**Kick-off: lifting gripper for truck radiator cores**

Our buyer is a young handling-equipment firm. It sells electronic balancers to radiator plants and wants its first grippers on customers' lines soon, then 20 a year. Today two people carry each core by hand. One operator should pick it up flat, move it and stand it upright.

**The load**
- Cores up to 20 kg, before the tanks go on; handling adds up to 0.5 g.
- Widths 820 to 950 mm, depths 600 to 750 mm. The common one is 870 x 736 mm.
- Each end is an open tray: 9 mm deep, 101 mm high, with 2 mm rims. The faces between are soft, open fins.
- Cores lie on a flat bench, with no room underneath.

**The balancer**
- Lifts 80 kg gross. Its tool head takes four M8 screws on a 100 mm circle and a 70 mm spigot; its air tube and plug come down through the middle.
- Gives air at 6 bar, 24 V DC, a CAN pair, a stop loop and a contact that closes when the load is set down. Our share of the power is 12 W.
- The gripper must turn endlessly under it.

**Targets**
- Gripper mass 35 kg.
- At most 1,300 mm from the balancer's mounting face to the underside of a level core.
- Turns the core through 90 degrees, by hand.
- Loss of air or power, or a stop, must not drop the core. It must not be possible to release it in the air.
- The operator steers and commands the lift from the gripper, pushing with up to 100 N.
- Closing takes both hands, to ISO 13851.
- Indoor use, with metal chips about.
- Build cost no more than EUR 9,000 each at 20 a year, with nothing spent on tooling that a change of radiator would scrap.

Processes and suppliers are open.

## Design

**Where a core can be held**

The fins are open, so suction won't seal on them, and the flat bench rules out hooks underneath. That leaves the two end trays. I put two rubber-lined lips on each jaw, which reach into the tray and press on its floor. They stand 4 mm clear of the rims. If friction fails, the upper rim drops 4 mm and lands on the upper lip.

The worst load is 20 x 9.81 x 1.5 = 294 N. A 40 mm cylinder with a 16 mm rod pulls 633 N at 6 bar, so two jaws need a friction coefficient of 294 / (2 x 633) = 0.23. At 0.6, which I assume for rubber on clean metal, they hold 760 N. A 32 mm cylinder with a 12 mm rod pulls about 415 N and would need 0.35. Metal dust gets on these trays, so I take the 40.

Electric drive loses on power. With half of 12 W lost, two jaws at 633 N close at 6 / 1,266 = 4.7 mm/s, or 15 s for a 72 mm stroke, unless I add a second gear. Air is already there.

**Keeping the jaws parallel**

Tongs on pivots would be cheap. But 820 to 950 mm means 65 mm of travel per jaw, which turns a 460 mm arm by 8 degrees. My lips are 64 mm apart in height, so one would stand 9 mm off the tray. I use straight slides, each on a size 20 profile rail with two runners 170 mm apart. Jaw and cylinder pull about 590 mm apart in height: 633 x 0.59 / 0.17 = 2.2 kN per runner, against 17.8 kN.

Each slide moves 50 mm inward and 72 mm outward from the common core, which fits a 125 mm stroke. End to end, two cylinders with their rod locks take 584 mm before any rod comes out. Side by side, pointing opposite ways, they fit a 602 mm frame. Module 1.5 racks and a 24-tooth pinion only keep the slides equal. One cylinder could drive both jaws, but then the grip would hang on gear teeth. With two, each jaw has its own cylinder and lock.

The slide bars also lie side by side, 24 mm either side of the middle. Each arm is cranked by 24 mm to bring both jaw pivots onto one line. A bar sees 633 x 0.46 = 291 N m. Solid 31.75 mm 7075 aluminium, less an 8 mm screw hole, has (31.75 - 8) x 31.75² / 6 = 3,990 mm³, so 73 MPa. Solid steel would weigh nearly three times as much. Two dowels locate each bar on its carrier. One sits in a round hole and the other in a slot, since with two round holes I'd expect about one carrier in twenty to need fitting.

The arms are welded from 34.9 mm square S355 tube with a 1.6 mm wall. A second tube doubles the upper part. Where it ends, some 210 mm above the grip, the single tube carries 134 N m of clamping moment at about 62 MPa.

**Standing the core up**

The jaws turn on 20 mm pins in lined flanged bushes. An index plunger locks level and upright, and a pin in a curved slot stops the swing at 90 degrees. Depth stops slide in tubes above the core, in 25 mm steps, and carry it when upright.

The drop from bars to pivots comes from the 750 mm core. It can sit 10 mm off centre, so its corner swings at √(385² + 53²) = 389 mm. The slide guides end 431 mm above the pivots, which leaves 42 mm. A longer drop would add height and moment, so it stays at 452 mm.

**Frame and price**

At 20 a year a welded frame would need a jig, and machining afterwards to get the rails true. I screw five 9.53 mm 6061 plates together instead. They are laser-cut, and milled shoulders locate the rails. Covers and guides are folded 5052 sheet, and acetal wipers help to keep chips out. Tubes are sawn, jaw plates laser-cut, and shafts turned from C45. The display box is printed in PA12, since a mould would cost more than these boxes ever will. Cylinders, rails, bearings, valves and most enclosures are bought. A new radiator then means new cutting files, not new tools.

**Hanging and steering**

The swivel sits 32 mm ahead of the neck, close over the centre of gravity. A 51105 thrust bearing, rated 18.2 kN, carries about 870 N. Two radial bearings, 53 mm apart between centres, take the tilt. A 100 N push at the grip acts some 570 mm lower: 57 / 0.053 = 1.1 kN on each. Air passes between two O-rings and the wiring through a twelve-way slip ring, so nothing limits the turning.

The handlebar is 25.4 x 1.5 mm stainless tube on one boom. The push, 350 mm down a leg, gives 35 N m and 55 MPa in the tube. The right-hand grip hangs from a load cell and is guided by a thin flexure, so hand force commands the lift.

Two cables and an air tube loop from the swivel to the boom, where they are tied. The cables plug into the display box, and the tube runs on to the valves under the hood.

**Not letting go**

At rest the valve vents the opening side, pilot check valves trap the clamping air, and spring-applied locks grip the rods. The opening coil is fed through a relay that the balancer's set-down contact holds. Closing needs one button on each side, wired in series.

The jaws start against an empty chamber, so the air is throttled on the way in. Bars, arms and frame give about 10 mm under full force, and the "clamped" switch stands that far past first contact. A reed switch closes a few millimetres early, so I estimate 390 N at its signal, where friction must reach 0.38. That is worse than the 0.35 I refused above, so a pressure switch on each cylinder's clamping side must hold back the lift until nearly full force. Each needs a tee between cylinder and check valve. But the ports lie 8 mm under the top plate, the valve's branches hang 40 mm above the check valves, and the terminal strip's nine poles are all taken. Place and wiring must still be worked out.

**Building it**

Neck, arms and jaws are welded and coated first. Neck, cylinders and pinion go on the top plate, then side and end plates, slides, guides, valves and covers. The wired handlebar and the swivel follow, and the arms go on last, with one M16 screw each. For service the covers come off in halves without disturbing the neck.

**Check against the brief**

- 20 kg at 0.5 g: missed until the pressure switches are in, then to be proof-tested; friction must reach 0.23 at full force and 0.38 at the "clamped" signal.
- Widths: met. At 820 mm the jaws use 35 of 50 mm inward, give included. At 950 mm they clear the rims by 23 mm a side.
- Depths: met; the stops suit 580 to 780 mm.
- Flat bench: met on nominal sizes, but the jaws end only 2 mm above it, so a bent core or an uneven bench can use that up. How much both vary must be measured before release, and the jaw and index plates cut higher to suit.
- 90 degrees by hand: the range is met, the effort is to be tested. The operator must first pull a plunger on each arm. The stop plates reach 56 mm under an upright core, even with the jaws wide open. So standing it up is missed until there is a stand for it: two battens between the plates, with side rails that keep it from toppling when released but let the gripper move clear, away from the operator, before it rises; otherwise the plates lift the loose core. How high the rails must be, and where they can touch the core without crushing its fins, must still be worked out.
- Mass: missed. I estimate 40 kg against 35. With a core that is 60 kg, within the balancer's 80. Losing 5 kg would mean redrawing frame and arms: will the buyer accept 40?
- Height: met, 1,156 mm against 1,300.
- Tool head: screw holes on 100 mm and the 70 mm spigot match. But the spindle's 50 mm head, with the air fitting on it, rises 34 mm into the tool head: has the buyer room for it there?
- Endless turning: met; air and wiring both pass the swivel, which has no stop.
- Power: about 0.4 A, or 9.6 W, estimated for normal use. With every load on at once it may pass 12 W, so the controller cuts the coils' common return when the open and close buttons are pressed together; to be tested with the two-hand relay asked for below.
- No drop: provided for by locks and check valves; to be tested.
- No release in the air: provided for; to be tested. The contact blocks the buttons. Manual overrides on the valves, under the hood, could still open the jaws, so both valves are bought without them; after a power cut the core then stays gripped until power returns.
- 100 N push: to be tested. At the grip's lower end it gives some 65 MPa in the handlebar, where 304 stainless yields at about 200, but the clamps hold the tube by friction.
- ISO 13851: missed. The buttons are 225 mm apart, and without shrouds it asks for 260 against one spread hand, and 550 against hand and elbow. They need shrouds, whose shape must still be worked out, and a series circuit doesn't check that both are pressed together, so a two-hand relay must replace it, on top of the 9.6 W. The boxes drawn have no room for a usual one, so its place must still be found.
- Chips: wipers and covers fitted; to be tested.
- Cost: not costed, so EUR 9,000 isn't shown; every piece must first be priced at 20 a year. Screwed plates, sawn tube, bought units and no moulds serve it.

Two more weak spots remain. The operator must hold the buttons for two to three seconds while the force builds. Two cylinder switches must be moved for another core width; if forgotten, they can report a narrower core as clamped too early, which the pressure switches must catch.

**As drawn, it can still drop a core**

The model that follows has no pressure switches on the cylinders, no shrouds, no two-hand relay and no stand for the upright core. Each of these gaps holds up its release, and so does the mass, unless the buyer accepts 40 kg.

design.py (build123d, millimetres) builds the pieces and their assembly, and ends with product, the parts list, where each made piece names the folder of its shop programs. Its other words: bodies: what moves as one, the first standing still; joins: how the copies of a body hold; joints: a tree, each at 0 in the pose drawn; after: joints that move first; holds_by: the pair that keeps a setting, or hand, or load; stops: copies that meet at the end of a range; couples: gears, screws, belts and cables; cables: drawn only; order: each copy with the way it comes from, and how far; show: about six seconds of the product at work; stands: false if it is held, hung or bolted down; mounted: what a wall, door or bench holds; comes_out: pulls right out; hosted: borne by the machine named in part_of; part_of: the larger machine; carries: the load of its use; yearly: how many are made in a year; spec: the ratings, loads, sizes and flows of such a product; turn: leaves its place by turning; drives: what moves each axis; tools: tool points with their payload. Part 1 of 4:

FILE: design.py
"""Radiator lifting gripper for an electronic balancer: swivel, two air-driven slides, two tilting jaws and a handlebar with the controls."""
import math
from functools import cache
from typing import NamedTuple

from build123d import *


# ---------------------------------------------------------------- main axes
BAR_Z = 512  # slide bars above the radiator's underside; the heights of frame, slides and arms count from here
BAR_Y = 24  # the bars lie side by side, the right one behind the middle
DROP = 452  # bars to jaw pivots
CLOSE, OPEN = 50, 72  # travel of each slide from where the jaws touch the radiator; wide open, pads and depth stops are still inside its headers
SPRING = 10  # bars, arms and frame give this much under the full clamping force
TILT = 90  # the jaws stand the radiator upright
SWIVEL_Y, SWIVEL_Z = -32, 495  # swivel axis, over the centre of gravity, and the underside of its flange
HANDLE_Y, HANDLE_Z, LEAN = -260, 373, 13  # middle of the handlebar's top tube, and its lean

# ---------------------------------------------------------------- swivel; heights from the underside of its flange
FLANGE_D, FLANGE_T, FLANGE_CONE, FLANGE_RIM, FLANGE_FLAT = 150, 15, 7, 11, 80
PILOT_D, PILOT_H = 48, 2  # centres the slip ring's cup on the flange
CUP_TOP, CUP_RECESS, CUP_WEB, RING_Z = 59, 52, 5, 56  # the slip ring hangs in the cup's web, with room under it for its leads
HOUSING_D, HOUSING_TOP, HOUSING_PCD = 75, 137, 62
WAIST_D, WAIST_Z = 58, 77  # the housing above its screws
THRUST_D, THRUST_H, THRUST_TOP = 42, 11, 100  # ISO 104 bearing 51105
RADIAL_D, RADIAL_H = 47, 12  # ISO 15 bearing 6005
LOWER_BORE, LOWER_H, SUPPORT_H = 20, 14, 4
SPINDLE_D, SPINDLE_END, SPINDLE_BORE = 25, 63, 8
SEAL_BORE, SEAL_ROOT, SEAL_W, SEAL_Z, GALLERY_Z = 25.3, 22.7, 2, (106, 118), 112
AIR_R, AIR_D, INLET_R = 8.4, 4.2, 17  # air drilling in the spindle
RING_D, RING_FLANGE, RING_PCD, RING_H = 22, 44, 38, 28  # capsule slip ring
KM_D, KM_H, KM_PITCH = 32, 6, 1  # ISO 2982 slotted nut KM4, M20 x 1
TAB_T, TAB_W, TAB_R, KEYWAY_L = 1, 4, 8.5, 11  # its tab washer MB4, keyed to the spindle
COLLAR_D, CAP_D, CAP_H, CAP_PCD = 31, 50, 15, 41  # spindle's shoulder and head
HOST_D, HOST_T, HOST_Z, HOST_PCD = 125, 10, HOUSING_TOP + 2, 100  # four M8 into the balancer's tool head
SPIGOT_D, SPIGOT_H = 70, 3
STEM_D, STEM_PIN, STEM_HEAD, STEM_HEAD_H = 25, 22, 31, 3
FIT_D, FIT_L, CROSS_BOLT_L = 11, 38, 50  # DIN 609 fitted bolt M10
LUG_T, LUG_W, LUG_L = 7.938, 25.4, 50
LUG_GAP, LUG_PIN = 0.5, (5, 16)  # the lug stands clear of the flange and only turns it, by a pin
LINE_Z, LINE_TURNS = 30, (185, 235)  # sockets in the cup
AIR_TURN = 215

# ---------------------------------------------------------------- slide drive, all under the covers; the right half, the left is the same turned round
MODULE, TEETH, PINION_W = 1.5, 24, 15
PITCH_R = MODULE * TEETH / 2
BACKLASH = 0.15  # off each tooth; the centres may then close by 0.37, and the milled seats hold them to 0.15
RACK_H, RACK_W, RACK_X, RACK_TEETH, RACK_SCREWS = 9.525, 15.875, (-105, 88), (-19, 14), (-98, 81)
CARRIER_T, BEAM_T, WEB_T = 9, 14.5, 21  # the carrier under the rack, beside it, and over the bar
CARRIER_X, CARRIER_Z, WEB_X = (RACK_X[0], 202), (52, 99), (96, 184)
BAR_SCREWS, BAR_SCREW_GRIP, BAR_DOWELS = (106, 175), 54, (128, 158)  # into the bar's top, which clamping puts under compression
BAR_DOWEL_SLOT, BAR_DOWEL_DEPTH = (7, 6.04), 9  # the carrier takes the bar's second dowel in a slot that points at the first
CARRIER_Y = PITCH_R - MODULE + RACK_H
RAIL_Z, RAIL_X, RAIL_L, RAIL_PITCH, RAIL_W, RAIL_H = 77, 70, 380, 60, 20, 17.5  # ISO 12090 profile rail 20
RAIL_HOLES = [RAIL_PITCH * k for k in range(-3, 4)]
RUNNER_X, RUNNER_H, RUNNER_W, RUNNER_GRID = (-27, 143), 30, 44, (36, 32)
CYL_Y, CYL_Z, CYL_E, CYL_TG, CYL_COLLAR, CYL_CAP = 35, 127, 54, 38, 35, 33  # ISO 15552 cylinder, bore 40
STROKE, ROD_WH, LOCK_L = 125, 30, 62
CYL_L = 105 + STROKE
ROD_OUT = STROKE - OPEN  # the jaws open against the cylinders' own cushions
DRIVE_LUG_T, LUG_SCREW_Z, ROD_NUT_H = 9.53, (63, 88), 6
COUPLER_D, COUPLER_NECK, COUPLER_T = 27, 16, 4  # a spool on the piston rod, which floats in the drive lug's fork
FLOAT, END_PLAY = 1.5, 0.1  # each way, across and along the rod
COUPLER_X, COUPLER_L = CARRIER_X[1] - END_PLAY - COUPLER_T, DRIVE_LUG_T + 2 * (END_PLAY + COUPLER_T)
LOCK_X = COUPLER_X - ROD_NUT_H - ROD_WH - ROD_OUT  # front face of the rod lock
CYL_X = LOCK_X - LOCK_L  # front face of the cylinder
PORT_X = (CYL_X - CYL_CAP / 2, CYL_X - CYL_L + CYL_CAP / 2)
LOCK_PORT_X = LOCK_X - LOCK_L / 2
PISTON, SLOT_Y = 39, 10
MAGNET_X = CYL_X - CYL_L + CYL_CAP + ROD_OUT + PISTON / 2
REEDS = [(MAGNET_X - CLOSE, SLOT_Y), (MAGNET_X - SPRING, -SLOT_Y), (MAGNET_X + OPEN, SLOT_Y)]  # switches: shut on nothing, clamped, open; for another width the last two are slid along together
MOUNT_T, MOUNT_SIDES, MOUNT_SCREWS = 12.7, (-31.75, 25.4), (-10, 10)
MOUNT_X = (LOCK_X, CYL_X - CYL_L - MOUNT_T)
SHUT_STOP = (-25, 0)  # buffer screw on the mount
BRACKET_T, BRACKET_L, BRACKET_Z, BRACKET_SCREW, BRACKET_DOWEL = 14.287, 69.85, 87, 27, 14
DOWEL_SLOT, DOWEL_DEPTH = (6, 5.04), 6.5  # the top plate takes the bracket's second ISO 2338 dowel in a slot that points at the first
AXLE_D, AXLE_L, AXLE_SEAT, SMALL_D, SMALL_H = 10, 25, 5, 22, 6  # ISO 7379 shoulder screw in two bearings 6900
PINION_LIP = 1.5

# ---------------------------------------------------------------- frame and covers
COVER_L, COVER_Y, COVER_Z, COVER_T, COVER_LIP = 606, 79, (47, 177), 1.52, 33
COVER_OPENING = (196, 66)  # under the hood
KNOB_X, KNOB_Y, KNOB_D, KNOB_H = (43, 243), 58, 27, 10
END_SCREW = (40, 152)
HOOD_L, HOOD_TOP, HOOD_FOOT, HOOD_SCREW = 208, 318, 18, (115, 62)
GROMMET_D, GROMMET_FLATS, GROMMET_Z = 12, 10.8, 245
FRAME_T, FRAME_L, FRAME_Z = 9.53, 602.4, (52, 171.5)  # five plates, screwed together on milled seats, with room at the ends for the covers' folds and coat
SEAT_DEPTH = 1.5  # leaves a shoulder for the rail, the top plate and each end plate
WALL_Y = CARRIER_Y + CARRIER_T + RUNNER_H  # the seats of the side plates
OUTER_Y = WALL_Y - SEAT_DEPTH + FRAME_T
CEILING, END_X = FRAME_Z[1] - FRAME_T, FRAME_L / 2 - FRAME_T
TOP_SCREWS, END_PLATE_SCREWS = (-270, -210, *range(-50, 251, 50)), (64, 136)  # along a side plate's top, and up its ends
SIDE_WINDOWS = [(-205, 108, 146, 76), *((x, 124, 60, 48) for x in (-75, 25, 125, 225))]  # middle, length and height
TOP_WINDOWS = [(246, 0, 74, 88), (153, 19, 48, 52), (-115, CYL_Y, 128, 26)]  # the last for elbow, tube and switch leads
END_WINDOW = (0, 104, 82, 72)
GUIDE_T, GUIDE_X, GUIDE_W, GUIDE_BOTTOM, GUIDE_TAB = 1.52, (34, 268), 39, -21, 68
GUIDE_FLANGE = COVER_Z[0] + COVER_T
GUIDE_SCREWS, GUIDE_SCREW_Z = (58, 151, 244), 62
WIPER_T, WIPER_SCREW_Z, WIPER_GAP = 10, 33, 1.5
NECK, NECK_WALL, TUBE_R, SMALL_R, CAP_T = 31.75, 2, 3, 2, 1.52
HEAD_Z, HEAD_Y = 458, -135  # middle and front end of the neck's head
HEAD_WALL, HEAD_PLUG_L, PLUG_WELD = 3.2, 48, (18, 7)  # a plug round the stem takes the cross bolt's squeeze; it is welded through two holes
NECK_FOOT, FOOT_SCREWS = (76, 40, 7.94), (56, 27)
VALVE_PLATE, VALVE_TAB = (190, 48, 3.04), (42, 74, -62)
VALVE_Z, REGULATOR_X, STRIP_X, LOCK_VALVE_AT = 278, 50, -58, (58, 228)
CLAMP_PLATE_T, CLAMP_PLATE = 6.35, (74, -28, 34)

# ---------------------------------------------------------------- slides and arms
BAR, BAR_R, BAR_END = 31.75, 1, -143
TAIL_BORE, TAIL_DEPTH, ARM_THREAD, DOWEL_AT = 25, 220, 38, 9.5  # the unloaded tail is drilled out
ARM, ARM_WALL, ARM_X = 34.925, 1.6, 455  # tube, and the arms' inner faces
ARM_HEAD_Z, ARM_HEAD_GRIP = (-23, 17), 16
STEP_Z, STEP, CRANK_Z, CRANK = -232, 45, -290, 40  # the stiffener's mitre; start and angle of the crank
CRANK_L = BAR_Y / math.sin(math.radians(CRANK))
SHANK_Z = CRANK_Z - BAR_Y / math.tan(math.radians(CRANK))
FOOT_H, NOSE, NOSE_Y = 44.45, (18, 34), -42
PIVOT_D, BUSH_D, BUSH_L, BUSH_FLANGE, BUSH_T, BUSH_LEAD = 20, 23, 11.5, 30, 1.5, 0.5  # ISO 3547 flanged bush
RECESS_D, RECESS_H, FRICTION_AT = 31, 6.5, 14.2  # the outer bush and its washer lie sunk in the foot; the friction screw bears between the bushes
INDEX_T, INDEX_R, INDEX_ANGLE = 4.76, 60, 32  # the plunger's radius, and its angle above the front
HARD_STOP_R, HARD_STOP_D, HARD_STOP_L = 42, 9.525, 16.5
WELD_PLAY = 0.6  # in the index holes and the hard stop's slot, for the welded plate's error

# ---------------------------------------------------------------- jaws; heights from the pivot
CORE, HEADER = (846, 730, -53, 37), (12, 736, -60, 41)  # the radiator
HEADER_X, TRAY_X, RIM_T = CORE[0] / 2 + HEADER[0], CORE[0] / 2 + 3, 2  # each header plate is an open tray: its rim's edge, its floor, and the rim's thickness
LIP, LIP_SCREWS = (190, 25.4, 9.525), (-80, 80)  # two lips on each jaw reach into the tray and press on its floor; the upper one catches the rim if the grip slips
LIP_GAP = 4  # between lips and rims, with the pads down on the core
LIP_Z = (HEADER[3] - RIM_T - LIP_GAP - LIP[1] / 2, HEADER[2] + RIM_T + LIP_GAP + LIP[1] / 2)
LINING_T, SQUEEZE = 3, 0.2
JAW_T, JAW_W, JAW_BOTTOM = 4.76, 210, HEADER[2] + 2  # nothing reaches under the radiator, so it is taken from a flat bench
JAW_X = TRAY_X - SQUEEZE + LINING_T + LIP[2]
PIN_FLANGE_D, PIN_FLANGE_T, PIN_PCD, PIN_COLLAR, WASHER_T = 44, 6, 34, 27, 4
PAD, PAD_SCREW = (72, 50, 15), 22
PAD_RAMP = 6  # leads a pad that comes down beside the core over the header plate
FINGER, FINGER_WALL, FINGER_Y, FINGER_X = (31.75, 15.875), 1.6, 85, 276
FINGER_Z = CORE[3] + PAD[2]
PAD_SPACER = (5.5, 9, FINGER[1] - FINGER_WALL)  # keeps the pad's screw from crushing the finger
SLEEVE, SLEEVE_WALL, SLEEVE_X, SLEEVE_Y = 28.575, 1.2, 311, (-125, 228)
SLEEVE_Z = FINGER_Z + FINGER[1] + SLEEVE / 2
BOSS, BOSS_Y, KEEPER_Y = (22.225, 30, 9.525), 48, 110
STOP_BAR, STOP_WALL, STOP_END, STOP_PITCH = 25.4, 1.2, -192, 25
STOP_RANGE = (-75, 25)  # cores 580 to 780 deep; upright, the deepest passes 36 under the guides
STOP_PAD, STOP_PLATE = (28, 6, 76), (32, 4.76, 115)
STOP_Y = CORE[1] / 2 + STOP_PAD[1]  # the open jaws are drawn forward until the stops touch the core's side plate
STOP_PLUG_L, STOP_SCREW = 20, 5.5

# ---------------------------------------------------------------- handlebar; u to the right, v up the legs, w toward the operator
HANDLE_D, HANDLE_WALL, LEG_U, LEG_V, HANDLE_R = 25.4, 1.5, 168, -485, 63.5
CLAMP, CLAMP_GAP, CLAMP_SCREW = (48, 22.225, 15.875), 0.5, 17.5
CLAMP_W = CLAMP_GAP + CLAMP[2]
TOP_CLAMP_U, DISPLAY_CLAMPS, BOX_CLAMP_V, CROSS_V, LOW_V = 23, (-107, -200), -122, -240, -459
BLOCK_H, CROSS_END, CROSS_D, CROSS_SOCKET, CROSS_SLEEVE = 25.4, 46, 15.875, 18, 25.4
CROSS_W, WRAP_PITCH = -CLAMP_GAP - BLOCK_H / 2, 24  # the crossbar's axis, and the seams of its wrap
BUTTON_ARM, TONGUE_X, TONGUE_T, BUTTON_SCREWS, BUTTON_TURN = (84, -76), 25, 10.2, ((58, -50), (74, -66)), 18
BACKING = 40  # spreads a blow on the stop button over the box's end wall
BUTTON_BOX, BUTTON_PITCH, BUTTON_V = (66, 144, 48), 41, -2
BUTTON_BOX_AT = (66, -58)  # set back from the leg, which leaves the fingers 27 round the grip
BOX_WALL, BOX_LID, BOX_CORNER = 2.4, 10, 6
PLATE_T = 4.76
IO_BOX, IO_AT = (60, 136, 62), (-113, -126)
BOX_SCREW_V, PASS_V, PASS_D = 34, -56, 12
REAR_BOX, REAR_AT = (70, 138, 30), (-107, -135)
BOX_PLATE = (-150, -74, -205, -68)
DISPLAY, DISPLAY_AT, DISPLAY_LID, DISPLAY_WALL, DISPLAY_SCREW = (110, 136, 44), (72, -154), 12, 3, (44, 56)
DISPLAY_PLATE = (20, 150, -218, -71)
FACE_PANEL, FACE_SUNK = (88, 94), 0.4  # the lid's sunk field, between its screws
WINDOW, WINDOW_T, WINDOW_V, LCD_GRID, DIAL_AT = (58, 11), 1.5, 28, (75, 31), (-28, -23)
SOCKET_U, SOCKET_W, SOCKET_SCREW = (-33, -9, 15, 39), 20, 14.5
BOARD_T, BOARD_CORNER, POST_H = 1.6, 2, 8
DISPLAY_BOARD, DISPLAY_BOARD_GRID = (96, 92), (86, 82)
IO_BOARD, IO_BOARD_GRID = (50, 98), (40, 88)
DISPLAY_HEADERS = {"link": (-29, 39), "power": (-9, 39), "host": (15, 39), "grip": (39, 20), "lcd": (-39, 10), "dial": (-39, -22)}
IO_HEADERS = {"link": (0, 43), "stop": (-9, -42), "left": (9, -42), "right": (12, -30), "hood": (-9, -30)}
SENSOR_V, SENSOR_D, SENSOR_H, SENSOR_BORE, SENSOR_ROOF, SENSOR_LID_T = -301, 75, 39, 62, 27, 3.04
CELL_D, CELL_H, CELL_PCD, LID_PCD, OVERLOAD_GAP = 56, 12, 49, 68.5, 0.3
GRIP_D, GRIP_BORE, GRIP_Z, GRIP_THREAD, GRIP_FLANGE = 30, 27, (-116, 20), 12, (50, 4)
HUB_THREAD = (GRIP_D, 0.75)
FLEXURE, FLEXURE_PCD, FLEXURE_GAP = (32, 48, 0.3), 40, 0.5  # a leaf ring, screwed in turn to grip and collar: stiff across the leg, soft along it, and free of friction
GRIP_COLLAR_H = 7
STRETCH = 0.97  # rubber sleeves are this much smaller than their tubes

UP, DOWN, RIGHT, LEFT, BACK, FRONT = (0, 0, 1), (0, 0, -1), (1, 0, 0), (-1, 0, 0), (0, 1, 0), (0, -1, 0)
COARSE = {2.5: 0.45, 3: 0.5, 4: 0.7, 5: 0.8, 6: 1, 8: 1.25, 10: 1.5, 12: 1.75, 16: 2}
CLEAR = {3: 3.4, 4: 4.5, 5: 5.5, 6: 6.6, 8: 9, 10: 10.5, 12: 13, 16: 17}
CLINCH = {4: 5.4, 5: 6.4}  # holes for self-clinching nuts
G18, G14 = (9.728, 0.907), (13.16, 1.337)  # ISO 228 pipe threads
STANDING = (Align.CENTER, Align.CENTER, Align.MIN)


# ---------------------------------------------------------------- features that many pieces share
class Drilling(NamedTuple):
    at: tuple
    along: tuple
    d: float
    depth: float
    kind: str = "plain"  # plain, tap or ream
    blind: bool = False
    pitch: float = 0
    sink: float = 0  # diameter of a 90 degree countersink

    @property
    def core(self):
        return round(self.d - {"plain": 0, "tap": self.pitch, "ream": 0.2 if self.d < 13 else 0.5}[self.kind], 1)

    @property
    def drilled(self):
        return self.depth + self.blind * {"plain": 0, "tap": 3 * self.pitch, "ream": 0.5}[self.kind]


def tap(spot, along, d, depth, blind=False, pitch=0):
    return Drilling(spot, along, d, depth, "tap", blind, pitch or COARSE[d])


def sunk(spot, along, d, depth):
    """Clearance hole for an ISO 10642 screw."""
    return Drilling(spot, along, CLEAR[d], depth, sink=round(2.24 * d, 1))


def at(spot, z=UP, x=None):
    return Plane(origin=spot, x_dir=x or (RIGHT if abs(z[0]) < 0.5 else UP if abs(z[2]) < 1e-6 else BACK), z_dir=z).location


def polar(r, angle, z=0):
    return r * math.cos(math.radians(angle)), r * math.sin(math.radians(angle)), z


def grid(w, h):
    return [(i * w / 2, j * h / 2) for i in (-1, 1) for j in (-1, 1)]


def block(x0, x1, y0, y1, z0, z1, mode=Mode.ADD):
    with Locations(((x0 + x1) / 2, (y0 + y1) / 2, (z0 + z1) / 2)):
        Box(abs(x1 - x0), abs(y1 - y0), abs(z1 - z0), mode=mode)


def rod(d, length, spot=(0, 0, 0), along=UP, mode=Mode.ADD):
    with Locations(at(spot, along)):
        Cylinder(d / 2, length, align=STANDING, mode=mode)


def bore(d, length, spot=(0, 0, 0), along=UP):
    rod(d, length, spot, along, Mode.SUBTRACT)


def drill(holes):
    for h in holes:
        spot, way = Vector(h.at), Vector(h.along)
        bore(h.d, h.depth + 0.5, spot - way * 0.5, h.along)
        if h.blind:
            bore(h.core, h.drilled, spot, h.along)
            with Locations(at(spot + way * h.drilled, h.along)):
                Cone(h.core / 2, 0, 0.3 * h.core, align=STANDING, mode=Mode.SUBTRACT)
        if h.sink:
            with Locations(at(spot, h.along)):
                Cone(h.sink / 2, 0, h.sink / 2, align=STANDING, mode=Mode.SUBTRACT)


def outline(points, plane=Plane.XY):
    """A closed figure; a third number rounds that corner."""
    with BuildSketch() as figure:
        with BuildLine():
            Polyline([p[:2] for p in points], close=True)
        make_face()
        for p in points:
            if len(p) > 2:
                fillet(figure.vertices().sort_by_distance((*p[:2], 0))[0], p[2])
    return plane * figure.sketch


def turned(profile):
    """Revolves (radius, height) corners about z."""
    revolve(outline(profile, Plane.XZ), Axis.Z)


def folded(line, t, plane, r=0):
    """Section of sheet t thick along a middle line of square turns, bent to an inside radius of r, or of t."""
    points, sides = [Vector(*p) for p in line], ([], [])
    ways = [(b - a).normalized() for a, b in zip(points, points[1:])]
    for k, p in enumerate(points):
        before, after = ways[max(k - 1, 0)], ways[min(k, len(ways) - 1)]
        turn = before.cross(after).Z
        shift = (before + after if abs(turn) > 0.5 else before).cross(Vector(DOWN)) * (t / 2)
        for side, sign in zip(sides, (1, -1)):
            q = p + shift * sign
            side.append((q.X, q.Y, (r or t) + t * (turn * sign < 0)) if abs(turn) > 0.5 else (q.X, q.Y))
    return outline(sides[0] + sides[1][::-1], plane)


def hexagon(across, z0, z1, mode=Mode.ADD):
    extrude(outline([polar(across / math.sqrt(3), a)[:2] for a in range(0, 360, 60)], Plane.XY.offset(z0)), z1 - z0, UP, mode=mode)


def rounded(w, h, r, z0, z1, mode=Mode.ADD):
    extrude(outline([(-w / 2, -h / 2, r), (w / 2, -h / 2, r), (w / 2, h / 2, r), (-w / 2, h / 2, r)], Plane.XY.offset(z0)), z1 - z0, UP, mode=mode)


def opening(x, y, w, h, t, r=10):
    extrude(outline([(x + i * w / 2, y + j * h / 2, r) for i, j in ((-1, -1), (1, -1), (1, 1), (-1, 1))]), t, UP, mode=Mode.SUBTRACT)


def flatted_hole(place, depth):
    """For a strain relief bushing: its flats keep the cable from twisting."""
    with BuildSketch() as figure:
        Circle(GROMMET_D / 2)
        Rectangle(GROMMET_D + 1, GROMMET_FLATS, mode=Mode.INTERSECT)
    extrude(place * figure.sketch, depth, mode=Mode.SUBTRACT)


def square_tube(w, h, wall, length, start=0, end=0, r=TUBE_R):
    """Tube along z from 0; start and end are mitres that rise toward +x."""
    rounded(w, h, r, -w * bool(start), length + w * bool(end))
    rounded(w - 2 * wall, h - 2 * wall, max(r - wall, 0.1), -w, length + w, Mode.SUBTRACT)
    for z, mitre, keep in ((0, start, Keep.TOP), (length, end, Keep.BOTTOM)):
        if mitre:
            split(bisect_by=Plane((0, 0, z), z_dir=(-math.sin(math.radians(mitre)), 0, math.cos(math.radians(mitre)))), keep=keep)


def sawn(w, h, wall, length, start=0, end=0, holes=(), r=TUBE_R):
    with BuildPart() as tube:
        square_tube(w, h, wall, length, start, end, r)
        drill(holes)
    return tube.part


def flat(w, h, t, r, holes=()):
    with BuildPart() as plate:
        rounded(w, h, r, 0, t)
        drill(holes)
    return plate.part


def bar(w, h, length, holes=()):
    with BuildPart() as piece:
        Box(w, h, length, align=STANDING)
        drill(holes)
    return piece.part


def round_part(profile, holes=()):
    with BuildPart() as piece:
        turned(profile)
        drill(holes)
    return piece.part


def ring(inside, outside, z0, z1):
    return round_part([(inside / 2, z0), (outside / 2, z0), (outside / 2, z1), (inside / 2, z1)])


# ---------------------------------------------------------------- swivel
HOUSING_SCREWS = [polar(HOUSING_PCD / 2, a)[:2] for a in (40, 130, 210, 305)]  # uneven, so that cup and housing fit one way only
CAP_SCREWS = [polar(CAP_PCD / 2, a)[:2] for a in (45, 135, 225, 315)]
HOST_SCREWS = [polar(HOST_PCD / 2, a)[:2] for a in (0, 90, 180, 270)]
LUG_X, CROSS_BOLT_Z = NECK / 2 + LUG_T / 2, HEAD_Z - SWIVEL_Z
SUPPORT_Z = THRUST_TOP - THRUST_H - SUPPORT_H
LOWER_Z = SUPPORT_Z - LOWER_H
NUT_Z = LOWER_Z - TAB_T - KM_H  # the nut draws lower bearing and support ring up against the spindle's shoulder
CAP_Z = HOST_Z + HOST_T
INLET_Z, CAP_TOP = CAP_Z + 6, CAP_Z + CAP_H
RING_SCREWS = [polar(RING_PCD / 2, a)[:2] for a in (60, 180, 300)]
HOST_PROFILE = [(COLLAR_D / 2, 0), (HOST_D / 2 - 1, 0), (HOST_D / 2, 1), (HOST_D / 2, HOST_T), (SPIGOT_D / 2, HOST_T), (SPIGOT_D / 2, HOST_T + SPIGOT_H - 0.5),
                (SPIGOT_D / 2 - 0.5, HOST_T + SPIGOT_H), (CAP_D / 2 + 3, HOST_T + SPIGOT_H), (CAP_D / 2 + 3, HOST_T), (COLLAR_D / 2 + 0.8, HOST_T), (COLLAR_D / 2, HOST_T - 0.8)]
HOST_HOLES = [*(Drilling((*p, 0), UP, CLEAR[8], HOST_T) for p in HOST_SCREWS), *(tap((*p, 0), UP, 4, HOST_T) for p in CAP_SCREWS)]
SPINDLE_GROOVES = [(SEAL_Z[0], SEAL_W), (GALLERY_Z, 4), (SEAL_Z[1], SEAL_W)]
SPINDLE_OUTSIDE = [(LOWER_BORE / 2 - 0.7, SPINDLE_END), (LOWER_BORE / 2, SPINDLE_END + 0.7), (LOWER_BORE / 2, THRUST_TOP - THRUST_H), (SPINDLE_D / 2 - 0.5, THRUST_TOP - THRUST_H), (SPINDLE_D / 2, THRUST_TOP - THRUST_H + 0.5),
                   (SPINDLE_D / 2, HOUSING_TOP), (COLLAR_D / 2 - 0.52, HOUSING_TOP), (COLLAR_D / 2 - 0.02, HOUSING_TOP + 0.5),
                   (COLLAR_D / 2 - 0.02, CAP_Z), (CAP_D / 2, CAP_Z), (CAP_D / 2, CAP_TOP - 0.5), (CAP_D / 2 - 0.5, CAP_TOP)]
SPINDLE_HOLES = [Drilling((AIR_R, 0, CAP_TOP), DOWN, AIR_D, CAP_TOP - GALLERY_Z + 1, blind=True), tap((AIR_R, 0, CAP_TOP), DOWN, 5, 6.5, True), Drilling((SEAL_ROOT / 2, 0, GALLERY_Z), LEFT, 3, 2.5, blind=True),
                 Drilling((CAP_D / 2, 0, INLET_Z), LEFT, 3.3, CAP_D / 2 - AIR_R - 0.5, blind=True), tap((CAP_D / 2, 0, INLET_Z), LEFT, 4, 5.5, True), tap((INLET_R, 0, CAP_TOP), DOWN, 6, 6.5, True),
                 *(Drilling((*p, CAP_TOP), DOWN, CLEAR[4], CAP_H) for p in CAP_SCREWS)]
SOCKET_HOLE = tap((0, 0, CAP_TOP), DOWN, 10, 5.5, True, 0.75)
SUPPORT_PROFILE = [(LOWER_BORE / 2 + 0.02, 0), (14, 0), (14, 1), (18, 1), (18, SUPPORT_H), (LOWER_BORE / 2 + 0.42, SUPPORT_H), (LOWER_BORE / 2 + 0.02, SUPPORT_H - 0.4)]
CUP_PROFILE = [(PILOT_D / 2 + 0.5, FLANGE_T), (PILOT_D / 2, FLANGE_T + 0.5), (PILOT_D / 2, RING_Z - CUP_WEB), (RING_D / 2 + 0.2, RING_Z - CUP_WEB), (RING_D / 2 + 0.2, RING_Z), (CUP_RECESS / 2, RING_Z),
               (CUP_RECESS / 2, CUP_TOP - 0.5), (CUP_RECESS / 2 + 0.5, CUP_TOP), (HOUSING_D / 2, CUP_TOP), (HOUSING_D / 2, FLANGE_T)]
CUP_HOLES = [*(Drilling((*p, CUP_TOP), DOWN, CLEAR[6], CUP_TOP - FLANGE_T) for p in HOUSING_SCREWS), *(tap((*p, RING_Z), DOWN, 3, CUP_WEB) for p in RING_SCREWS),
             *(tap(polar(HOUSING_D / 2, a, LINE_Z), polar(-1, a), 16, 15, pitch=1.5) for a in LINE_TURNS)]
HOUSING_INSIDE = [(PILOT_D / 2, CUP_TOP - PILOT_H), (PILOT_D / 2, LOWER_Z - 2), (RADIAL_D / 2 + 0.01, LOWER_Z - 1), (RADIAL_D / 2 + 0.01, THRUST_TOP - 5),  # H7: the lower bearing's outer ring finds its own height
                  (THRUST_D / 2 + 1, THRUST_TOP - 5), (THRUST_D / 2 + 0.5, THRUST_TOP - 4.5), (THRUST_D / 2 + 0.5, THRUST_TOP),
                  (SEAL_BORE / 2, THRUST_TOP), (SEAL_BORE / 2, HOUSING_TOP - RADIAL_H - 3), (SEAL_BORE / 2 + 0.8, HOUSING_TOP - RADIAL_H - 1), (RADIAL_D / 2 - 3, HOUSING_TOP - RADIAL_H - 1),
                  (RADIAL_D / 2 - 3, HOUSING_TOP - RADIAL_H), (RADIAL_D / 2 - 0.008, HOUSING_TOP - RADIAL_H), (RADIAL_D / 2 - 0.008, HOUSING_TOP - 0.5), (RADIAL_D / 2 + 0.5, HOUSING_TOP)]  # N7
PORT_RELIEF = [(SEAL_BORE / 2 + r, GALLERY_Z + z) for r, z in ((0, -4), (0.6, -2.4), (0.6, 2.4), (0, 4))]  # lets the lower seal pass the air port unharmed
HOUSING_OUTSIDE = [(WAIST_D / 2 - 1, HOUSING_TOP), (WAIST_D / 2, HOUSING_TOP - 1), (WAIST_D / 2, WAIST_Z + (HOUSING_D - WAIST_D) / 2), (HOUSING_D / 2, WAIST_Z), (HOUSING_D / 2, CUP_TOP),
                   (CUP_RECESS / 2 - 0.02, CUP_TOP), (CUP_RECESS / 2 - 0.02, CUP_TOP - PILOT_H + 0.5), (CUP_RECESS / 2 - 0.52, CUP_TOP - PILOT_H)]
HOUSING_HOLES = [*(tap((*p, CUP_TOP), UP, 6, 13, True) for p in HOUSING_SCREWS), tap(polar(WAIST_D / 2, AIR_TURN, GALLERY_Z), polar(-1, AIR_TURN), G18[0], 8, True, G18[1]),
                 Drilling(polar(WAIST_D / 2, AIR_TURN, GALLERY_Z), polar(-1, AIR_TURN), 4, (WAIST_D - SEAL_BORE) / 2 + 1)]
STEM_SEAT, STEM_TOP = CROSS_BOLT_Z + NECK / 2 + 0.2, FLANGE_T + PILOT_H  # the shoulder stops the stem just past its place, and the bolt lifts it into line
FLANGE_PROFILE = [(STEM_D / 2, 0), (FLANGE_FLAT / 2, 0), (FLANGE_D / 2, FLANGE_CONE), (FLANGE_D / 2, FLANGE_RIM - 1), (FLANGE_D / 2 - 1, FLANGE_RIM), (FLANGE_FLAT / 2, FLANGE_T), (PILOT_D / 2 - 0.02, FLANGE_T), (PILOT_D / 2 - 0.02, STEM_TOP),
                  (STEM_D / 2 + 0.5, STEM_TOP), (STEM_D / 2, STEM_TOP - 0.5)]
FLANGE_HOLES = [*(Drilling((*p, 0), UP, CLEAR[6], FLANGE_T) for p in HOUSING_SCREWS), Drilling((LUG_X, 0, 0), UP, LUG_PIN[0] + 0.3, LUG_PIN[1] / 2 + 1, blind=True)]
STEM_PROFILE = [(0, STEM_SEAT - NECK), (STEM_PIN / 2 - 1, STEM_SEAT - NECK), (STEM_PIN / 2 - 0.01, STEM_SEAT - NECK + 1), (STEM_PIN / 2 - 0.01, STEM_SEAT), (STEM_D / 2 - 0.49, STEM_SEAT), (STEM_D / 2 + 0.02, STEM_SEAT + 1),
                (STEM_D / 2 + 0.02, STEM_TOP), (STEM_HEAD / 2, STEM_TOP), (STEM_HEAD / 2, STEM_TOP + STEM_HEAD_H), (0, STEM_TOP + STEM_HEAD_H)]  # g6 in the neck's head
STEM_HOLES = [Drilling((STEM_PIN / 2, 0, CROSS_BOLT_Z), LEFT, FIT_D, STEM_PIN, "ream")]
LUG_HOLES = [Drilling((LUG_T / 2, 0, LUG_L + LUG_GAP + CROSS_BOLT_Z), LEFT, FIT_D + 0.5, LUG_T), Drilling((0, 0, LUG_L), DOWN, LUG_PIN[0], LUG_PIN[1] / 2, "ream", True)]


def make_host_flange():
    return round_part(HOST_PROFILE, HOST_HOLES)


def make_spindle():
    with BuildPart() as spindle:
        turned([(SPINDLE_BORE / 2, SPINDLE_END), *SPINDLE_OUTSIDE, (SPINDLE_BORE / 2, CAP_TOP)])
        for z, width in SPINDLE_GROOVES:
            add(ring(SEAL_ROOT, COLLAR_D, z - width / 2, z + width / 2), mode=Mode.SUBTRACT)
        with BuildSketch(Plane.YZ.offset(TAB_R - 0.3)):
            with Locations((0, SPINDLE_END)):
                SlotOverall(2 * KEYWAY_L, TAB_W + 0.2, rotation=90)
        extrude(amount=SPINDLE_D / 2, mode=Mode.SUBTRACT)
        drill([*SPINDLE_HOLES, SOCKET_HOLE])
    return spindle.part


def make_support_ring():
    """Carries the thrust bearing's shaft washer."""
    return round_part(SUPPORT_PROFILE)


def make_slip_ring_cup():
    return round_part(CUP_PROFILE, CUP_HOLES)


def make_swivel_housing():
    with BuildPart() as housing:
        turned(HOUSING_INSIDE + HOUSING_OUTSIDE)
        revolve(outline(PORT_RELIEF, Plane.XZ), Axis.Z, mode=Mode.SUBTRACT)
        drill(HOUSING_HOLES)
    return housing.part


def make_swivel_flange():
    return round_part(FLANGE_PROFILE, FLANGE_HOLES)


def make_stem():
    return round_part(STEM_PROFILE, STEM_HOLES)


def make_torque_lug():
    return bar(LUG_T, LUG_W, LUG_L, LUG_HOLES)


# ---------------------------------------------------------------- frame
SEAT_T, TOP_SCREW_Z, END_SCREW_X = FRAME_T - SEAT_DEPTH, CEILING + FRAME_T / 2, END_X + FRAME_T / 2
FRAME_SCREWS = [*((x, TOP_SCREW_Z) for x in TOP_SCREWS), *((s * END_SCREW_X, z) for s in (1, -1) for z in END_PLATE_SCREWS)]
SIDE_HOLES = [*(Drilling((*p, SEAT_T), DOWN, CLEAR[5], SEAT_T) for p in FRAME_SCREWS), *(Drilling((RAIL_X + x, RAIL_Z, SEAT_T), DOWN, CLEAR[6], SEAT_T) for x in RAIL_HOLES),
              *(tap((s * x, GUIDE_SCREW_Z, SEAT_T), DOWN, 3, SEAT_T) for x in GUIDE_SCREWS for s in (1, -1))]
TOP_HOLES = [*(Drilling((s * x, s * y, FRAME_T), DOWN, CLEAR[6], FRAME_T) for s in (1, -1) for x, y in ((BRACKET_SCREW, 0), *((x + MOUNT_T / 2, CYL_Y + y) for x in MOUNT_X for y in MOUNT_SCREWS))),
             *(Drilling((*p, FRAME_T), DOWN, CLEAR[6], FRAME_T) for p in grid(*FOOT_SCREWS)),
             Drilling((REEDS[2][0] - 9, CYL_Y + REEDS[2][1], FRAME_T), DOWN, CLEAR[6], FRAME_T)]  # a key reaches the last switch
TOP_DOWEL = Drilling((BRACKET_DOWEL, 0, 0), UP, 5, DOWEL_DEPTH, "ream", True)
TOP_THREADS = [tap((s * x, s * WALL_Y, FRAME_T / 2), (0, -s, 0), 5, 13.5, True) for s in (1, -1) for x in TOP_SCREWS]
END_HOLES = [*(tap((s * WALL_Y, z, FRAME_T / 2), (-s, 0, 0), 5, 13.5, True) for s in (1, -1) for z in END_PLATE_SCREWS), *(tap((s * END_SCREW[0], END_SCREW[1], FRAME_T), DOWN, 4, FRAME_T) for s in (1, -1))]
NECK_Z = FRAME_Z[1] + NECK_FOOT[2]
NECK_L = HEAD_Z - NECK / 2 - NECK_Z
NECK_FOOT_HOLES = [*(tap((*p, 0), UP, 6, NECK_FOOT[2]) for p in grid(*FOOT_SCREWS)), *(Drilling((s * BRACKET_SCREW, 0, 0), UP, CLEAR[6], NECK_FOOT[2]) for s in (1, -1))]
VALVE_SCREWS = [(x, VALVE_Z + 9) for x in (-8, 8)]
NECK_HOLES = [Drilling((x, NECK / 2, z - NECK_Z), FRONT, 4.5, NECK_WALL + 0.5) for x, z in VALVE_SCREWS]  # room for the valve's screws, and vents
HEAD_L = NECK / 2 - HEAD_Y
HEAD_HOLES = [Drilling((0, -NECK / 2, SWIVEL_Y - HEAD_Y), BACK, STEM_PIN, NECK, "ream"), Drilling((NECK / 2, 0, SWIVEL_Y - HEAD_Y), LEFT, FIT_D, NECK, "ream")]
HEAD_WELD_HOLES = [Drilling((-NECK / 2, 0, SWIVEL_Y - HEAD_Y + s * PLUG_WELD[0]), RIGHT, PLUG_WELD[1], HEAD_WALL + 0.5) for s in (1, -1)]
HEAD_PLUG_W = round(NECK - 2 * HEAD_WALL - 0.3, 1)
HEAD_PLUG_HOLES = [Drilling((0, -HEAD_PLUG_W / 2, HEAD_PLUG_L / 2), BACK, STEM_PIN, HEAD_PLUG_W, "ream"), Drilling((HEAD_PLUG_W / 2, 0, HEAD_PLUG_L / 2), LEFT, FIT_D, HEAD_PLUG_W, "ream")]
BOOM_W = CLAMP_W + CLAMP_PLATE_T
BOOM_Z = HANDLE_Z - BOOM_W * math.sin(math.radians(LEAN))
BOOM_L = -NECK / 2 - HANDLE_Y - BOOM_W * math.cos(math.radians(LEAN))
BOOM_HOLES = [Drilling((-NECK / 2, 0, BOOM_L / 2), RIGHT, 4, NECK_WALL + 0.5)]  # vent
REGULATOR_SCREWS = [(REGULATOR_X + x, VALVE_Z) for x in (-15, 15)]
LOCK_VALVE_SCREWS = [(LOCK_VALVE_AT[0] + s * 8, LOCK_VALVE_AT[1] + s * 6.5) for s in (1, -1)]
STRIP_SCREWS = (-20, 20)
VALVE_PLATE_HOLES = [tap((x, z - VALVE_Z, VALVE_PLATE[2]), DOWN, d, VALVE_PLATE[2])
                     for d, screws in ((3, VALVE_SCREWS + REGULATOR_SCREWS + LOCK_VALVE_SCREWS), (2.5, [(STRIP_X + x, VALVE_Z) for x in STRIP_SCREWS])) for x, z in screws]
CLAMP_PLATE_HOLES = [tap((u, v, CLAMP_PLATE_T), DOWN, 6, CLAMP_PLATE_T) for u, v in grid(2 * TOP_CLAMP_U, 2 * CLAMP_SCREW)]
TIE_V = CLAMP_PLATE[2] - 10


def make_side_plate():
    """Its inner face is milled down round an island, whose edges locate rail, top plate and end plates."""
    with BuildPart() as plate:
        block(-FRAME_L / 2, FRAME_L / 2, *FRAME_Z, 0, SEAT_T)
        block(-END_X, END_X, RAIL_Z + RAIL_W / 2, CEILING, SEAT_T, FRAME_T)
        for window in SIDE_WINDOWS:
            opening(*window, FRAME_T)
        drill(SIDE_HOLES)
    return plate.part


def dowel_slot():
    with BuildSketch() as slot:
        with Locations((-BRACKET_DOWEL, 0)):
            SlotOverall(*DOWEL_SLOT)
    return slot.sketch


def make_top_plate():
    """Its milled width sets the rails apart; a hole and a slot for the bracket's dowels put the pinion midway between them."""
    with BuildPart() as plate:
        Box(FRAME_L, 2 * WALL_Y, FRAME_T, align=STANDING)
        for s in (1, -1):
            for x, y, w, h in TOP_WINDOWS:
                opening(s * x, s * y, w, h, FRAME_T)
            for x in (PORT_X[0], LOCK_PORT_X):
                bore(22, FRAME_T, (s * x, s * CYL_Y, 0))
        drill([*TOP_HOLES, TOP_DOWEL, *TOP_THREADS])
        extrude(dowel_slot(), DOWEL_DEPTH, UP, mode=Mode.SUBTRACT)
    return plate.part


def make_end_plate():
    with BuildPart() as plate:
        block(-WALL_Y, WALL_Y, FRAME_Z[0], CEILING - 0.3, 0, FRAME_T)
        opening(*END_WINDOW, FRAME_T)
        drill(END_HOLES)
    return plate.part


def make_neck_foot():
    return flat(*NECK_FOOT, 4, NECK_FOOT_HOLES)


def make_neck():
    return sawn(NECK, NECK, NECK_WALL, NECK_L, holes=NECK_HOLES)


def make_neck_head():
    return sawn(NECK, NECK, HEAD_WALL, HEAD_L, holes=HEAD_HOLES + HEAD_WELD_HOLES)


def make_head_plug():
    return flat(HEAD_PLUG_W, HEAD_PLUG_W, HEAD_PLUG_L, 1, HEAD_PLUG_HOLES)


def make_head_cap():
    return flat(NECK, NECK, CAP_T, TUBE_R)


def make_boom():
    return sawn(NECK, NECK, NECK_WALL, BOOM_L, end=-LEAN, holes=BOOM_HOLES)


def make_valve_plate():
    """The tab under the regulator carries the lock valve."""
    x, z, (left, right, low) = VALVE_PLATE[0] / 2, VALVE_PLATE[1] / 2, VALVE_TAB
    with BuildPart() as plate:
        extrude(outline([(-x, -z, 5), (left, -z, 3), (left, low, 5), (right, low, 5), (right, -z, 3), (x, -z, 5), (x, z, 5), (-x, z, 5)]), VALVE_PLATE[2], UP)
        drill(VALVE_PLATE_HOLES)
    return plate.part


def make_clamp_plate():
    with BuildPart() as plate:
        u, low, high = CLAMP_PLATE[0] / 2, *CLAMP_PLATE[1:]
        extrude(outline([(-u, low, 4), (u, low, 4), (u, -low, 4), (12, -low), (12, high, 3), (-12, high, 3), (-12, -low), (-u, -low, 4)]), CLAMP_PLATE_T, UP)
        bore(7, CLAMP_PLATE_T, (0, TIE_V, 0))
        drill(CLAMP_PLATE_HOLES)
    return plate.part


def make_cover():
    """The rear half; the front half is the same piece."""
    t, seam, inside = COVER_T, 0.2, COVER_L / 2 - 2 * COVER_T
    y, low, high, end = COVER_Y - t / 2, COVER_Z[0] + t / 2, COVER_Z[1] - t / 2, COVER_L / 2 - t / 2
    with BuildPart() as cover:
        extrude(folded([(COVER_Y - COVER_LIP, low), (y, low), (y, high), (seam, high)], t, Plane.YZ), inside - 1, both=True)
        extrude(folded([(-end, seam), (-end, y), (end, y), (end, seam)], t, Plane.XY.offset(COVER_Z[0] + 2 * t + 1)), COVER_Z[1] - COVER_Z[0] - 4 * t - 2, UP)
        for x0, x1 in ((1 - GUIDE_X[0], GUIDE_X[0] - 1), (GUIDE_X[1] + 1, inside - 1), (-GUIDE_X[1] - 1, 1 - inside)):  # tongues keep fingers from pinion and drive lugs
            block(x0, x1, seam, COVER_Y - COVER_LIP, low - t / 2, low + t / 2)
        block(-COVER_OPENING[0] / 2, COVER_OPENING[0] / 2, 0, COVER_OPENING[1], high - t, high + t, Mode.SUBTRACT)
        for s in (1, -1):
            bore(CLEAR[4], 3 * t, (s * (end - t), *END_SCREW), (s, 0, 0))
            bore(CLINCH[4], 3 * t, (s * HOOD_SCREW[0], HOOD_SCREW[1], high - t))
            for x in KNOB_X:
                bore(CLEAR[5], 3 * t, (s * x, KNOB_Y, low - t))
    return cover.part


def make_hood():
    """The rear half of the hood over the valves; the front half is the same piece."""
    t, seam = COVER_T, 0.2
    y, low, high, end = COVER_Y - t / 2, COVER_Z[1] + t / 2, HOOD_TOP - t / 2, HOOD_L / 2 - t / 2
    with BuildPart() as hood:
        extrude(folded([(y, COVER_Z[1]), (y, high), (seam, high)], t, Plane.YZ), HOOD_L / 2 - 2 * t - 1, both=True)
        extrude(folded([(-end, seam), (-end, y), (end, y), (end, seam)], t, Plane.XY.offset(COVER_Z[1] + 2 * t + 1)), HOOD_TOP - COVER_Z[1] - 4 * t - 2, UP)
        for s in (1, -1):
            extrude(folded([(s * end, low + 10), (s * end, low), (s * (HOOD_L / 2 + HOOD_FOOT), low)], t, Plane.XZ.offset(-seam)), COVER_Y - 2 * t - 2, BACK)
            bore(CLEAR[4], 3 * t, (s * HOOD_SCREW[0], HOOD_SCREW[1], low - t))
            flatted_hole(at((s * (end - t), 0, GROMMET_Z), (s, 0, 0), BACK), 3 * t)
            bore(GROMMET_D, 3 * t, (s * REGULATOR_X, 0, high - t))
        block(-NECK / 2 - 1, NECK / 2 + 1, 0, NECK / 2 + 1, high - t, high + t, Mode.SUBTRACT)
    return hood.part

def guide_half(s, foot):
    """The outer (1) or inner (-1) half of a guide; they are welded along the floor."""
    t = GUIDE_T  # a U so deep can't be bent in one piece
    tab, flange, leg = s * (OUTER_Y + t / 2), GUIDE_FLANGE + t / 2, BAR_Y + s * (GUIDE_W - t) / 2
    with BuildPart() as guide:
        extrude(folded([(tab, GUIDE_TAB), (tab, flange), (leg, flange), *((leg + y, z) for y, z in foot)], t, Plane.YZ.offset(GUIDE_X[0])), GUIDE_X[1] - GUIDE_X[0], RIGHT)
        for x in GUIDE_SCREWS:
            bore(CLEAR[3], 3 * t, (x, tab - t, GUIDE_SCREW_Z), BACK)
        for x in KNOB_X:
            bore(CLINCH[5], 3 * t, (x, s * KNOB_Y, flange - t))
        for x in WIPER_X if s < 0 else ():
            bore(CLEAR[4], 3 * t, (x + WIPER_T / 2, leg - t, WIPER_SCREW_Z), BACK)
    return guide.part


def make_outer_guide():
    floor = GUIDE_BOTTOM + GUIDE_T / 2
    return guide_half(1, [(0, floor), (1.5 * GUIDE_T - GUIDE_W, floor)])


def make_inner_guide():
    return guide_half(-1, [(0, GUIDE_BOTTOM)])


WIPER_X, WIPER_W = (GUIDE_X[0], GUIDE_X[1] - WIPER_T), GUIDE_W - 2 * GUIDE_T - 1
WIPER_Y = BAR_Y - GUIDE_W / 2 + GUIDE_T + WIPER_W / 2  # it lies against the inner guide
WIPER_HOLES = [tap((-WIPER_W / 2, WIPER_SCREW_Z, WIPER_T / 2), RIGHT, 4, 12, True)]


def make_wiper():
    """Closes the guide's end over the bar, and sweeps chips off without touching it."""
    w, low, high = WIPER_W / 2, BAR / 2 + WIPER_GAP, COVER_Z[0] - 0.5
    with BuildPart() as wiper:
        extrude(outline([(-w, low, 1), (w, low, 1), (w, high, 1), (-w, high, 1)]), WIPER_T, UP)
        drill(WIPER_HOLES)
    return wiper.part


# ---------------------------------------------------------------- slide drive
MOUNT_Y = (-CYL_E / 2, CEILING - CYL_Z)
MOUNT_HOLES = [*(Drilling((*p, MOUNT_T), DOWN, CLEAR[6], MOUNT_T) for p in grid(CYL_TG, CYL_TG)), tap((*SHUT_STOP, MOUNT_T), DOWN, 6, MOUNT_T), *(tap((y, MOUNT_Y[1], MOUNT_T / 2), FRONT, 6, 12, True) for y in MOUNT_SCREWS)]
BRACKET_H = CEILING - BRACKET_Z
BRACKET_HOLES = [tap((0, 0, 0), UP, 8, AXLE_SEAT + 15, True), Drilling((0, 0, 0), UP, AXLE_D, AXLE_SEAT, "ream"), *(tap((s * BRACKET_SCREW, 0, BRACKET_H), DOWN, 6, 15, True) for s in (1, -1)),
                 *(Drilling((s * BRACKET_DOWEL, 0, BRACKET_H), DOWN, 5, 6, "ream", True) for s in (1, -1))]
PINION_BLANK = [(SMALL_D / 2 + 0.4, 0), (PITCH_R + MODULE, 0), (PITCH_R + MODULE, PINION_W), (SMALL_D / 2 - 1.5, PINION_W), (SMALL_D / 2 - 1.5, PINION_W - PINION_LIP), (SMALL_D / 2 - 0.005, PINION_W - PINION_LIP), (SMALL_D / 2 - 0.005, 0.4)]  # N7
SPACER_Z = RAIL_Z + PINION_W / 2 - PINION_LIP
SPACER = (AXLE_D + 0.2, 13.5, BRACKET_Z - SPACER_Z)
RACK_HOLES = [tap((x, CARRIER_Y, 0), FRONT, 5, RACK_H) for x in RACK_SCREWS]
RUNNER_SCREWS = [(x + dx, RAIL_Z + dz) for x in RUNNER_X for dx, dz in grid(*RUNNER_GRID)]
WEB_MIDDLE, HEAD_SEAT = CARRIER_Y + CARRIER_T - BAR_Y, 8  # over the bar's axis, and under the runner screws' heads; both from the runners' face
CARRIER_HOLES = [Drilling((x, z, WEB_T), DOWN, CLEAR[5], WEB_T) for x, z in RUNNER_SCREWS + [(x, RAIL_Z) for x in RACK_SCREWS]]
CARRIER_EDGE_HOLES = [*(Drilling((x, CARRIER_Z[1], WEB_MIDDLE), FRONT, CLEAR[8], CARRIER_Z[1] - BAR / 2) for x in BAR_SCREWS), Drilling((BAR_DOWELS[0], BAR / 2, WEB_MIDDLE), BACK, 6, BAR_DOWEL_DEPTH, "ream", True),
                      *(tap((CARRIER_X[1], z, WEB_MIDDLE), LEFT, 6, 13, True) for z in LUG_SCREW_Z)]
RUNNER_CBORE, BAR_CBORE, RACK_GROOVE = 9.5, 14, RACK_W + 0.1
DRIVE_LUG_HOLES = [Drilling((BAR_Y, z, DRIVE_LUG_T), DOWN, CLEAR[6], DRIVE_LUG_T) for z in LUG_SCREW_Z]
COUPLER_HOLES = [tap((0, 0, COUPLER_L), DOWN, 12, COUPLER_L, pitch=1.25)]
COUPLER_FLATS = 24
BAR_L = ARM_X - BAR_END
BAR_TOP_HOLES = [*(tap((0, BAR / 2, x - BAR_END), FRONT, 8, 18, True) for x in BAR_SCREWS), *(Drilling((0, BAR / 2, x - BAR_END), FRONT, 6, 8, "ream", True) for x in BAR_DOWELS)]
BAR_END_HOLES = [tap((0, 0, BAR_L), DOWN, 16, ARM_THREAD, True), *(Drilling((s * DOWEL_AT, s * DOWEL_AT, BAR_L), DOWN, 4, 7, "ream", True) for s in (1, -1)), Drilling((0, 0, 0), UP, TAIL_BORE, TAIL_DEPTH, blind=True)]


def make_cylinder_mount():
    with BuildPart() as mount:
        block(*MOUNT_SIDES, *MOUNT_Y, 0, MOUNT_T)
        bore(CYL_COLLAR + 0.1, MOUNT_T)
        drill(MOUNT_HOLES)
    return mount.part


def make_pinion_bracket():
    return bar(BRACKET_L, BRACKET_T, BRACKET_H, BRACKET_HOLES)


def make_pinion():
    pressure = math.radians(20)
    base, root, tip = PITCH_R * math.cos(pressure), PITCH_R - 1.25 * MODULE, PITCH_R + MODULE + 0.2

    def flank(r):  # half of a gap's angle at radius r
        roll = math.acos(min(base / r, 1))
        return math.degrees((math.pi * MODULE / 2 + BACKLASH) / (2 * PITCH_R) + math.tan(roll) - roll - math.tan(pressure) + pressure)

    radii = [base + (tip - base) * k / 4 for k in range(5)]
    with BuildSketch() as gap:
        with BuildLine():
            for s in (1, -1):
                Spline([polar(r, s * flank(r)) for r in radii])
                Line(polar(root, s * flank(base)), polar(base, s * flank(base)))
            for r in (root, tip):
                Line(polar(r, flank(r)), polar(r, -flank(r)))
        make_face()
    with BuildPart() as pinion:
        turned(PINION_BLANK)
        with BuildSketch():
            with PolarLocations(0, TEETH, 180 / TEETH):
                add(gap.sketch)
        extrude(amount=PINION_W, mode=Mode.SUBTRACT)
    return pinion.part


def make_pinion_spacer():
    return ring(*SPACER[:2], 0, SPACER[2])


def make_rack():
    pitch, slope = math.pi * MODULE, math.tan(math.radians(20))
    half, top, root = pitch / 4 + BACKLASH / 2, PITCH_R - MODULE, PITCH_R + 1.25 * MODULE
    with BuildPart() as rack:
        block(*RACK_X, top, CARRIER_Y, -RACK_W / 2, RACK_W / 2)
        with BuildSketch():
            with Locations(*[(k * pitch, 0) for k in range(RACK_TEETH[0], RACK_TEETH[1] + 1)]):
                Polygon(*[(s * (half + (PITCH_R - y) * slope), y) for s, y in ((-1, top), (1, top), (1, root), (-1, root))], align=None)
        extrude(amount=RACK_W, both=True, mode=Mode.SUBTRACT)
        drill(RACK_HOLES)
    return rack.part


def carrier_outline():
    (x0, x1), (low, high) = CARRIER_X, CARRIER_Z
    return outline([(x0, low, 4), (WEB_X[0], low, 10), (WEB_X[0], BAR / 2), (WEB_X[1], BAR / 2), (WEB_X[1], low, 10), (x1, low), (x1, high), (x0, high, 4)])


def make_carrier():
    """Lies on the runners with z = 0, holds the rack in a groove, and stands on the bar with its web."""
    with BuildPart() as carrier:
        extrude(carrier_outline(), WEB_T, UP)
        block(CARRIER_X[0], WEB_X[0] - 4, 0, CARRIER_Z[1], BEAM_T, WEB_T, Mode.SUBTRACT)
        with BuildSketch(Plane.XY.offset(CARRIER_T)):
            with Locations((CARRIER_X[0], RAIL_Z)):
                RectangleRounded(2 * (WEB_X[0] - 4 - CARRIER_X[0]), RACK_GROOVE, 4)
        extrude(amount=WEB_T, mode=Mode.SUBTRACT)
        for p in RUNNER_SCREWS:
            bore(RUNNER_CBORE, WEB_T, (*p, HEAD_SEAT))
        for x in BAR_SCREWS:
            bore(BAR_CBORE, CARRIER_Z[1], (x, BAR / 2 + BAR_SCREW_GRIP, WEB_MIDDLE), BACK)
        with BuildSketch(Plane.XZ.offset(-BAR / 2)):
            with Locations((BAR_DOWELS[1], WEB_MIDDLE)):
                SlotOverall(*BAR_DOWEL_SLOT)
        extrude(amount=BAR_DOWEL_DEPTH, both=True, mode=Mode.SUBTRACT)
        drill(CARRIER_HOLES + CARRIER_EDGE_HOLES)
    return carrier.part


def make_drive_lug():
    """A fork that comes up round the rod coupler; its inner prong meets the buffer screw."""
    slot, top, inner, outer = COUPLER_NECK / 2 + FLOAT, CYL_Z + 13, CYL_Y + SHUT_STOP[0] - 6, CYL_Y + 18
    with BuildPart() as lug:
        extrude(outline([(BAR_Y - 12, CARRIER_Z[0] + 1, 3), (BAR_Y + 12, CARRIER_Z[0] + 1, 3), (BAR_Y + 12, CARRIER_Z[1] - 4, 8), (outer, CYL_Z - 15, 8), (outer, top, 3), (CYL_Y + slot, top, 3), (CYL_Y + slot, CYL_Z - slot, slot - 0.1),
                         (CYL_Y - slot, CYL_Z - slot, slot - 0.1), (CYL_Y - slot, top, 3), (inner, top, 3), (inner, CYL_Z - 8, 8), (BAR_Y - 12, CYL_Z - 20, 8)]), DRIVE_LUG_T, UP)
        drill(DRIVE_LUG_HOLES)
    return lug.part


def make_rod_coupler():
    with BuildPart() as coupler:
        rod(COUPLER_D, COUPLER_L)
        add(ring(COUPLER_NECK, 2 * COUPLER_D, COUPLER_T, COUPLER_L - COUPLER_T), mode=Mode.SUBTRACT)
        for s in (1, -1):  # flats for a spanner
            block(-COUPLER_D, COUPLER_D, s * COUPLER_FLATS / 2, s * COUPLER_D, COUPLER_L - COUPLER_T, COUPLER_L, Mode.SUBTRACT)
        drill(COUPLER_HOLES)
    return coupler.part


def make_slide_bar():
    return flat(BAR, BAR, BAR_L, BAR_R, BAR_TOP_HOLES + BAR_END_HOLES)


# ---------------------------------------------------------------- arms
ARM_HEAD_CBORE = 28
ARM_HEAD_HOLES = [Drilling((0, 0, 0), UP, CLEAR[16], ARM_HEAD_GRIP), *(Drilling((s * DOWEL_AT, s * DOWEL_AT, 0), UP, 4.1, 7, "ream", True) for s in (1, -1))]
SHANK_L = SHANK_Z + DROP - FOOT_H / 2
FOOT_HOLES = [tap((NOSE_Y, 0, FRICTION_AT), RIGHT, 8, -NOSE_Y - BUSH_D / 2 + 2)]
BUSH_SEAT = Drilling((0, 0, 0), UP, BUSH_D, ARM - RECESS_H, "ream")
INDEX_AT = polar(INDEX_R, 180 - INDEX_ANGLE)[:2]
INDEX_HOLES = [tap((*INDEX_AT, INDEX_T), DOWN, 10, INDEX_T, pitch=1)]


def make_arm_head():
    with BuildPart() as head:
        block(-ARM / 2, ARM / 2, *ARM_HEAD_Z, 0, 2 * ARM)
        bore(ARM_HEAD_CBORE, 2 * ARM, (0, 0, ARM_HEAD_GRIP))
        drill(ARM_HEAD_HOLES)
    return head.part


def make_arm_post():
    return sawn(ARM, ARM, ARM_WALL, ARM_HEAD_Z[0] - CRANK_Z, end=CRANK / 2)


def make_arm_stiffener():
    return sawn(ARM, ARM, ARM_WALL, ARM_HEAD_Z[0] - STEP_Z, end=-STEP)
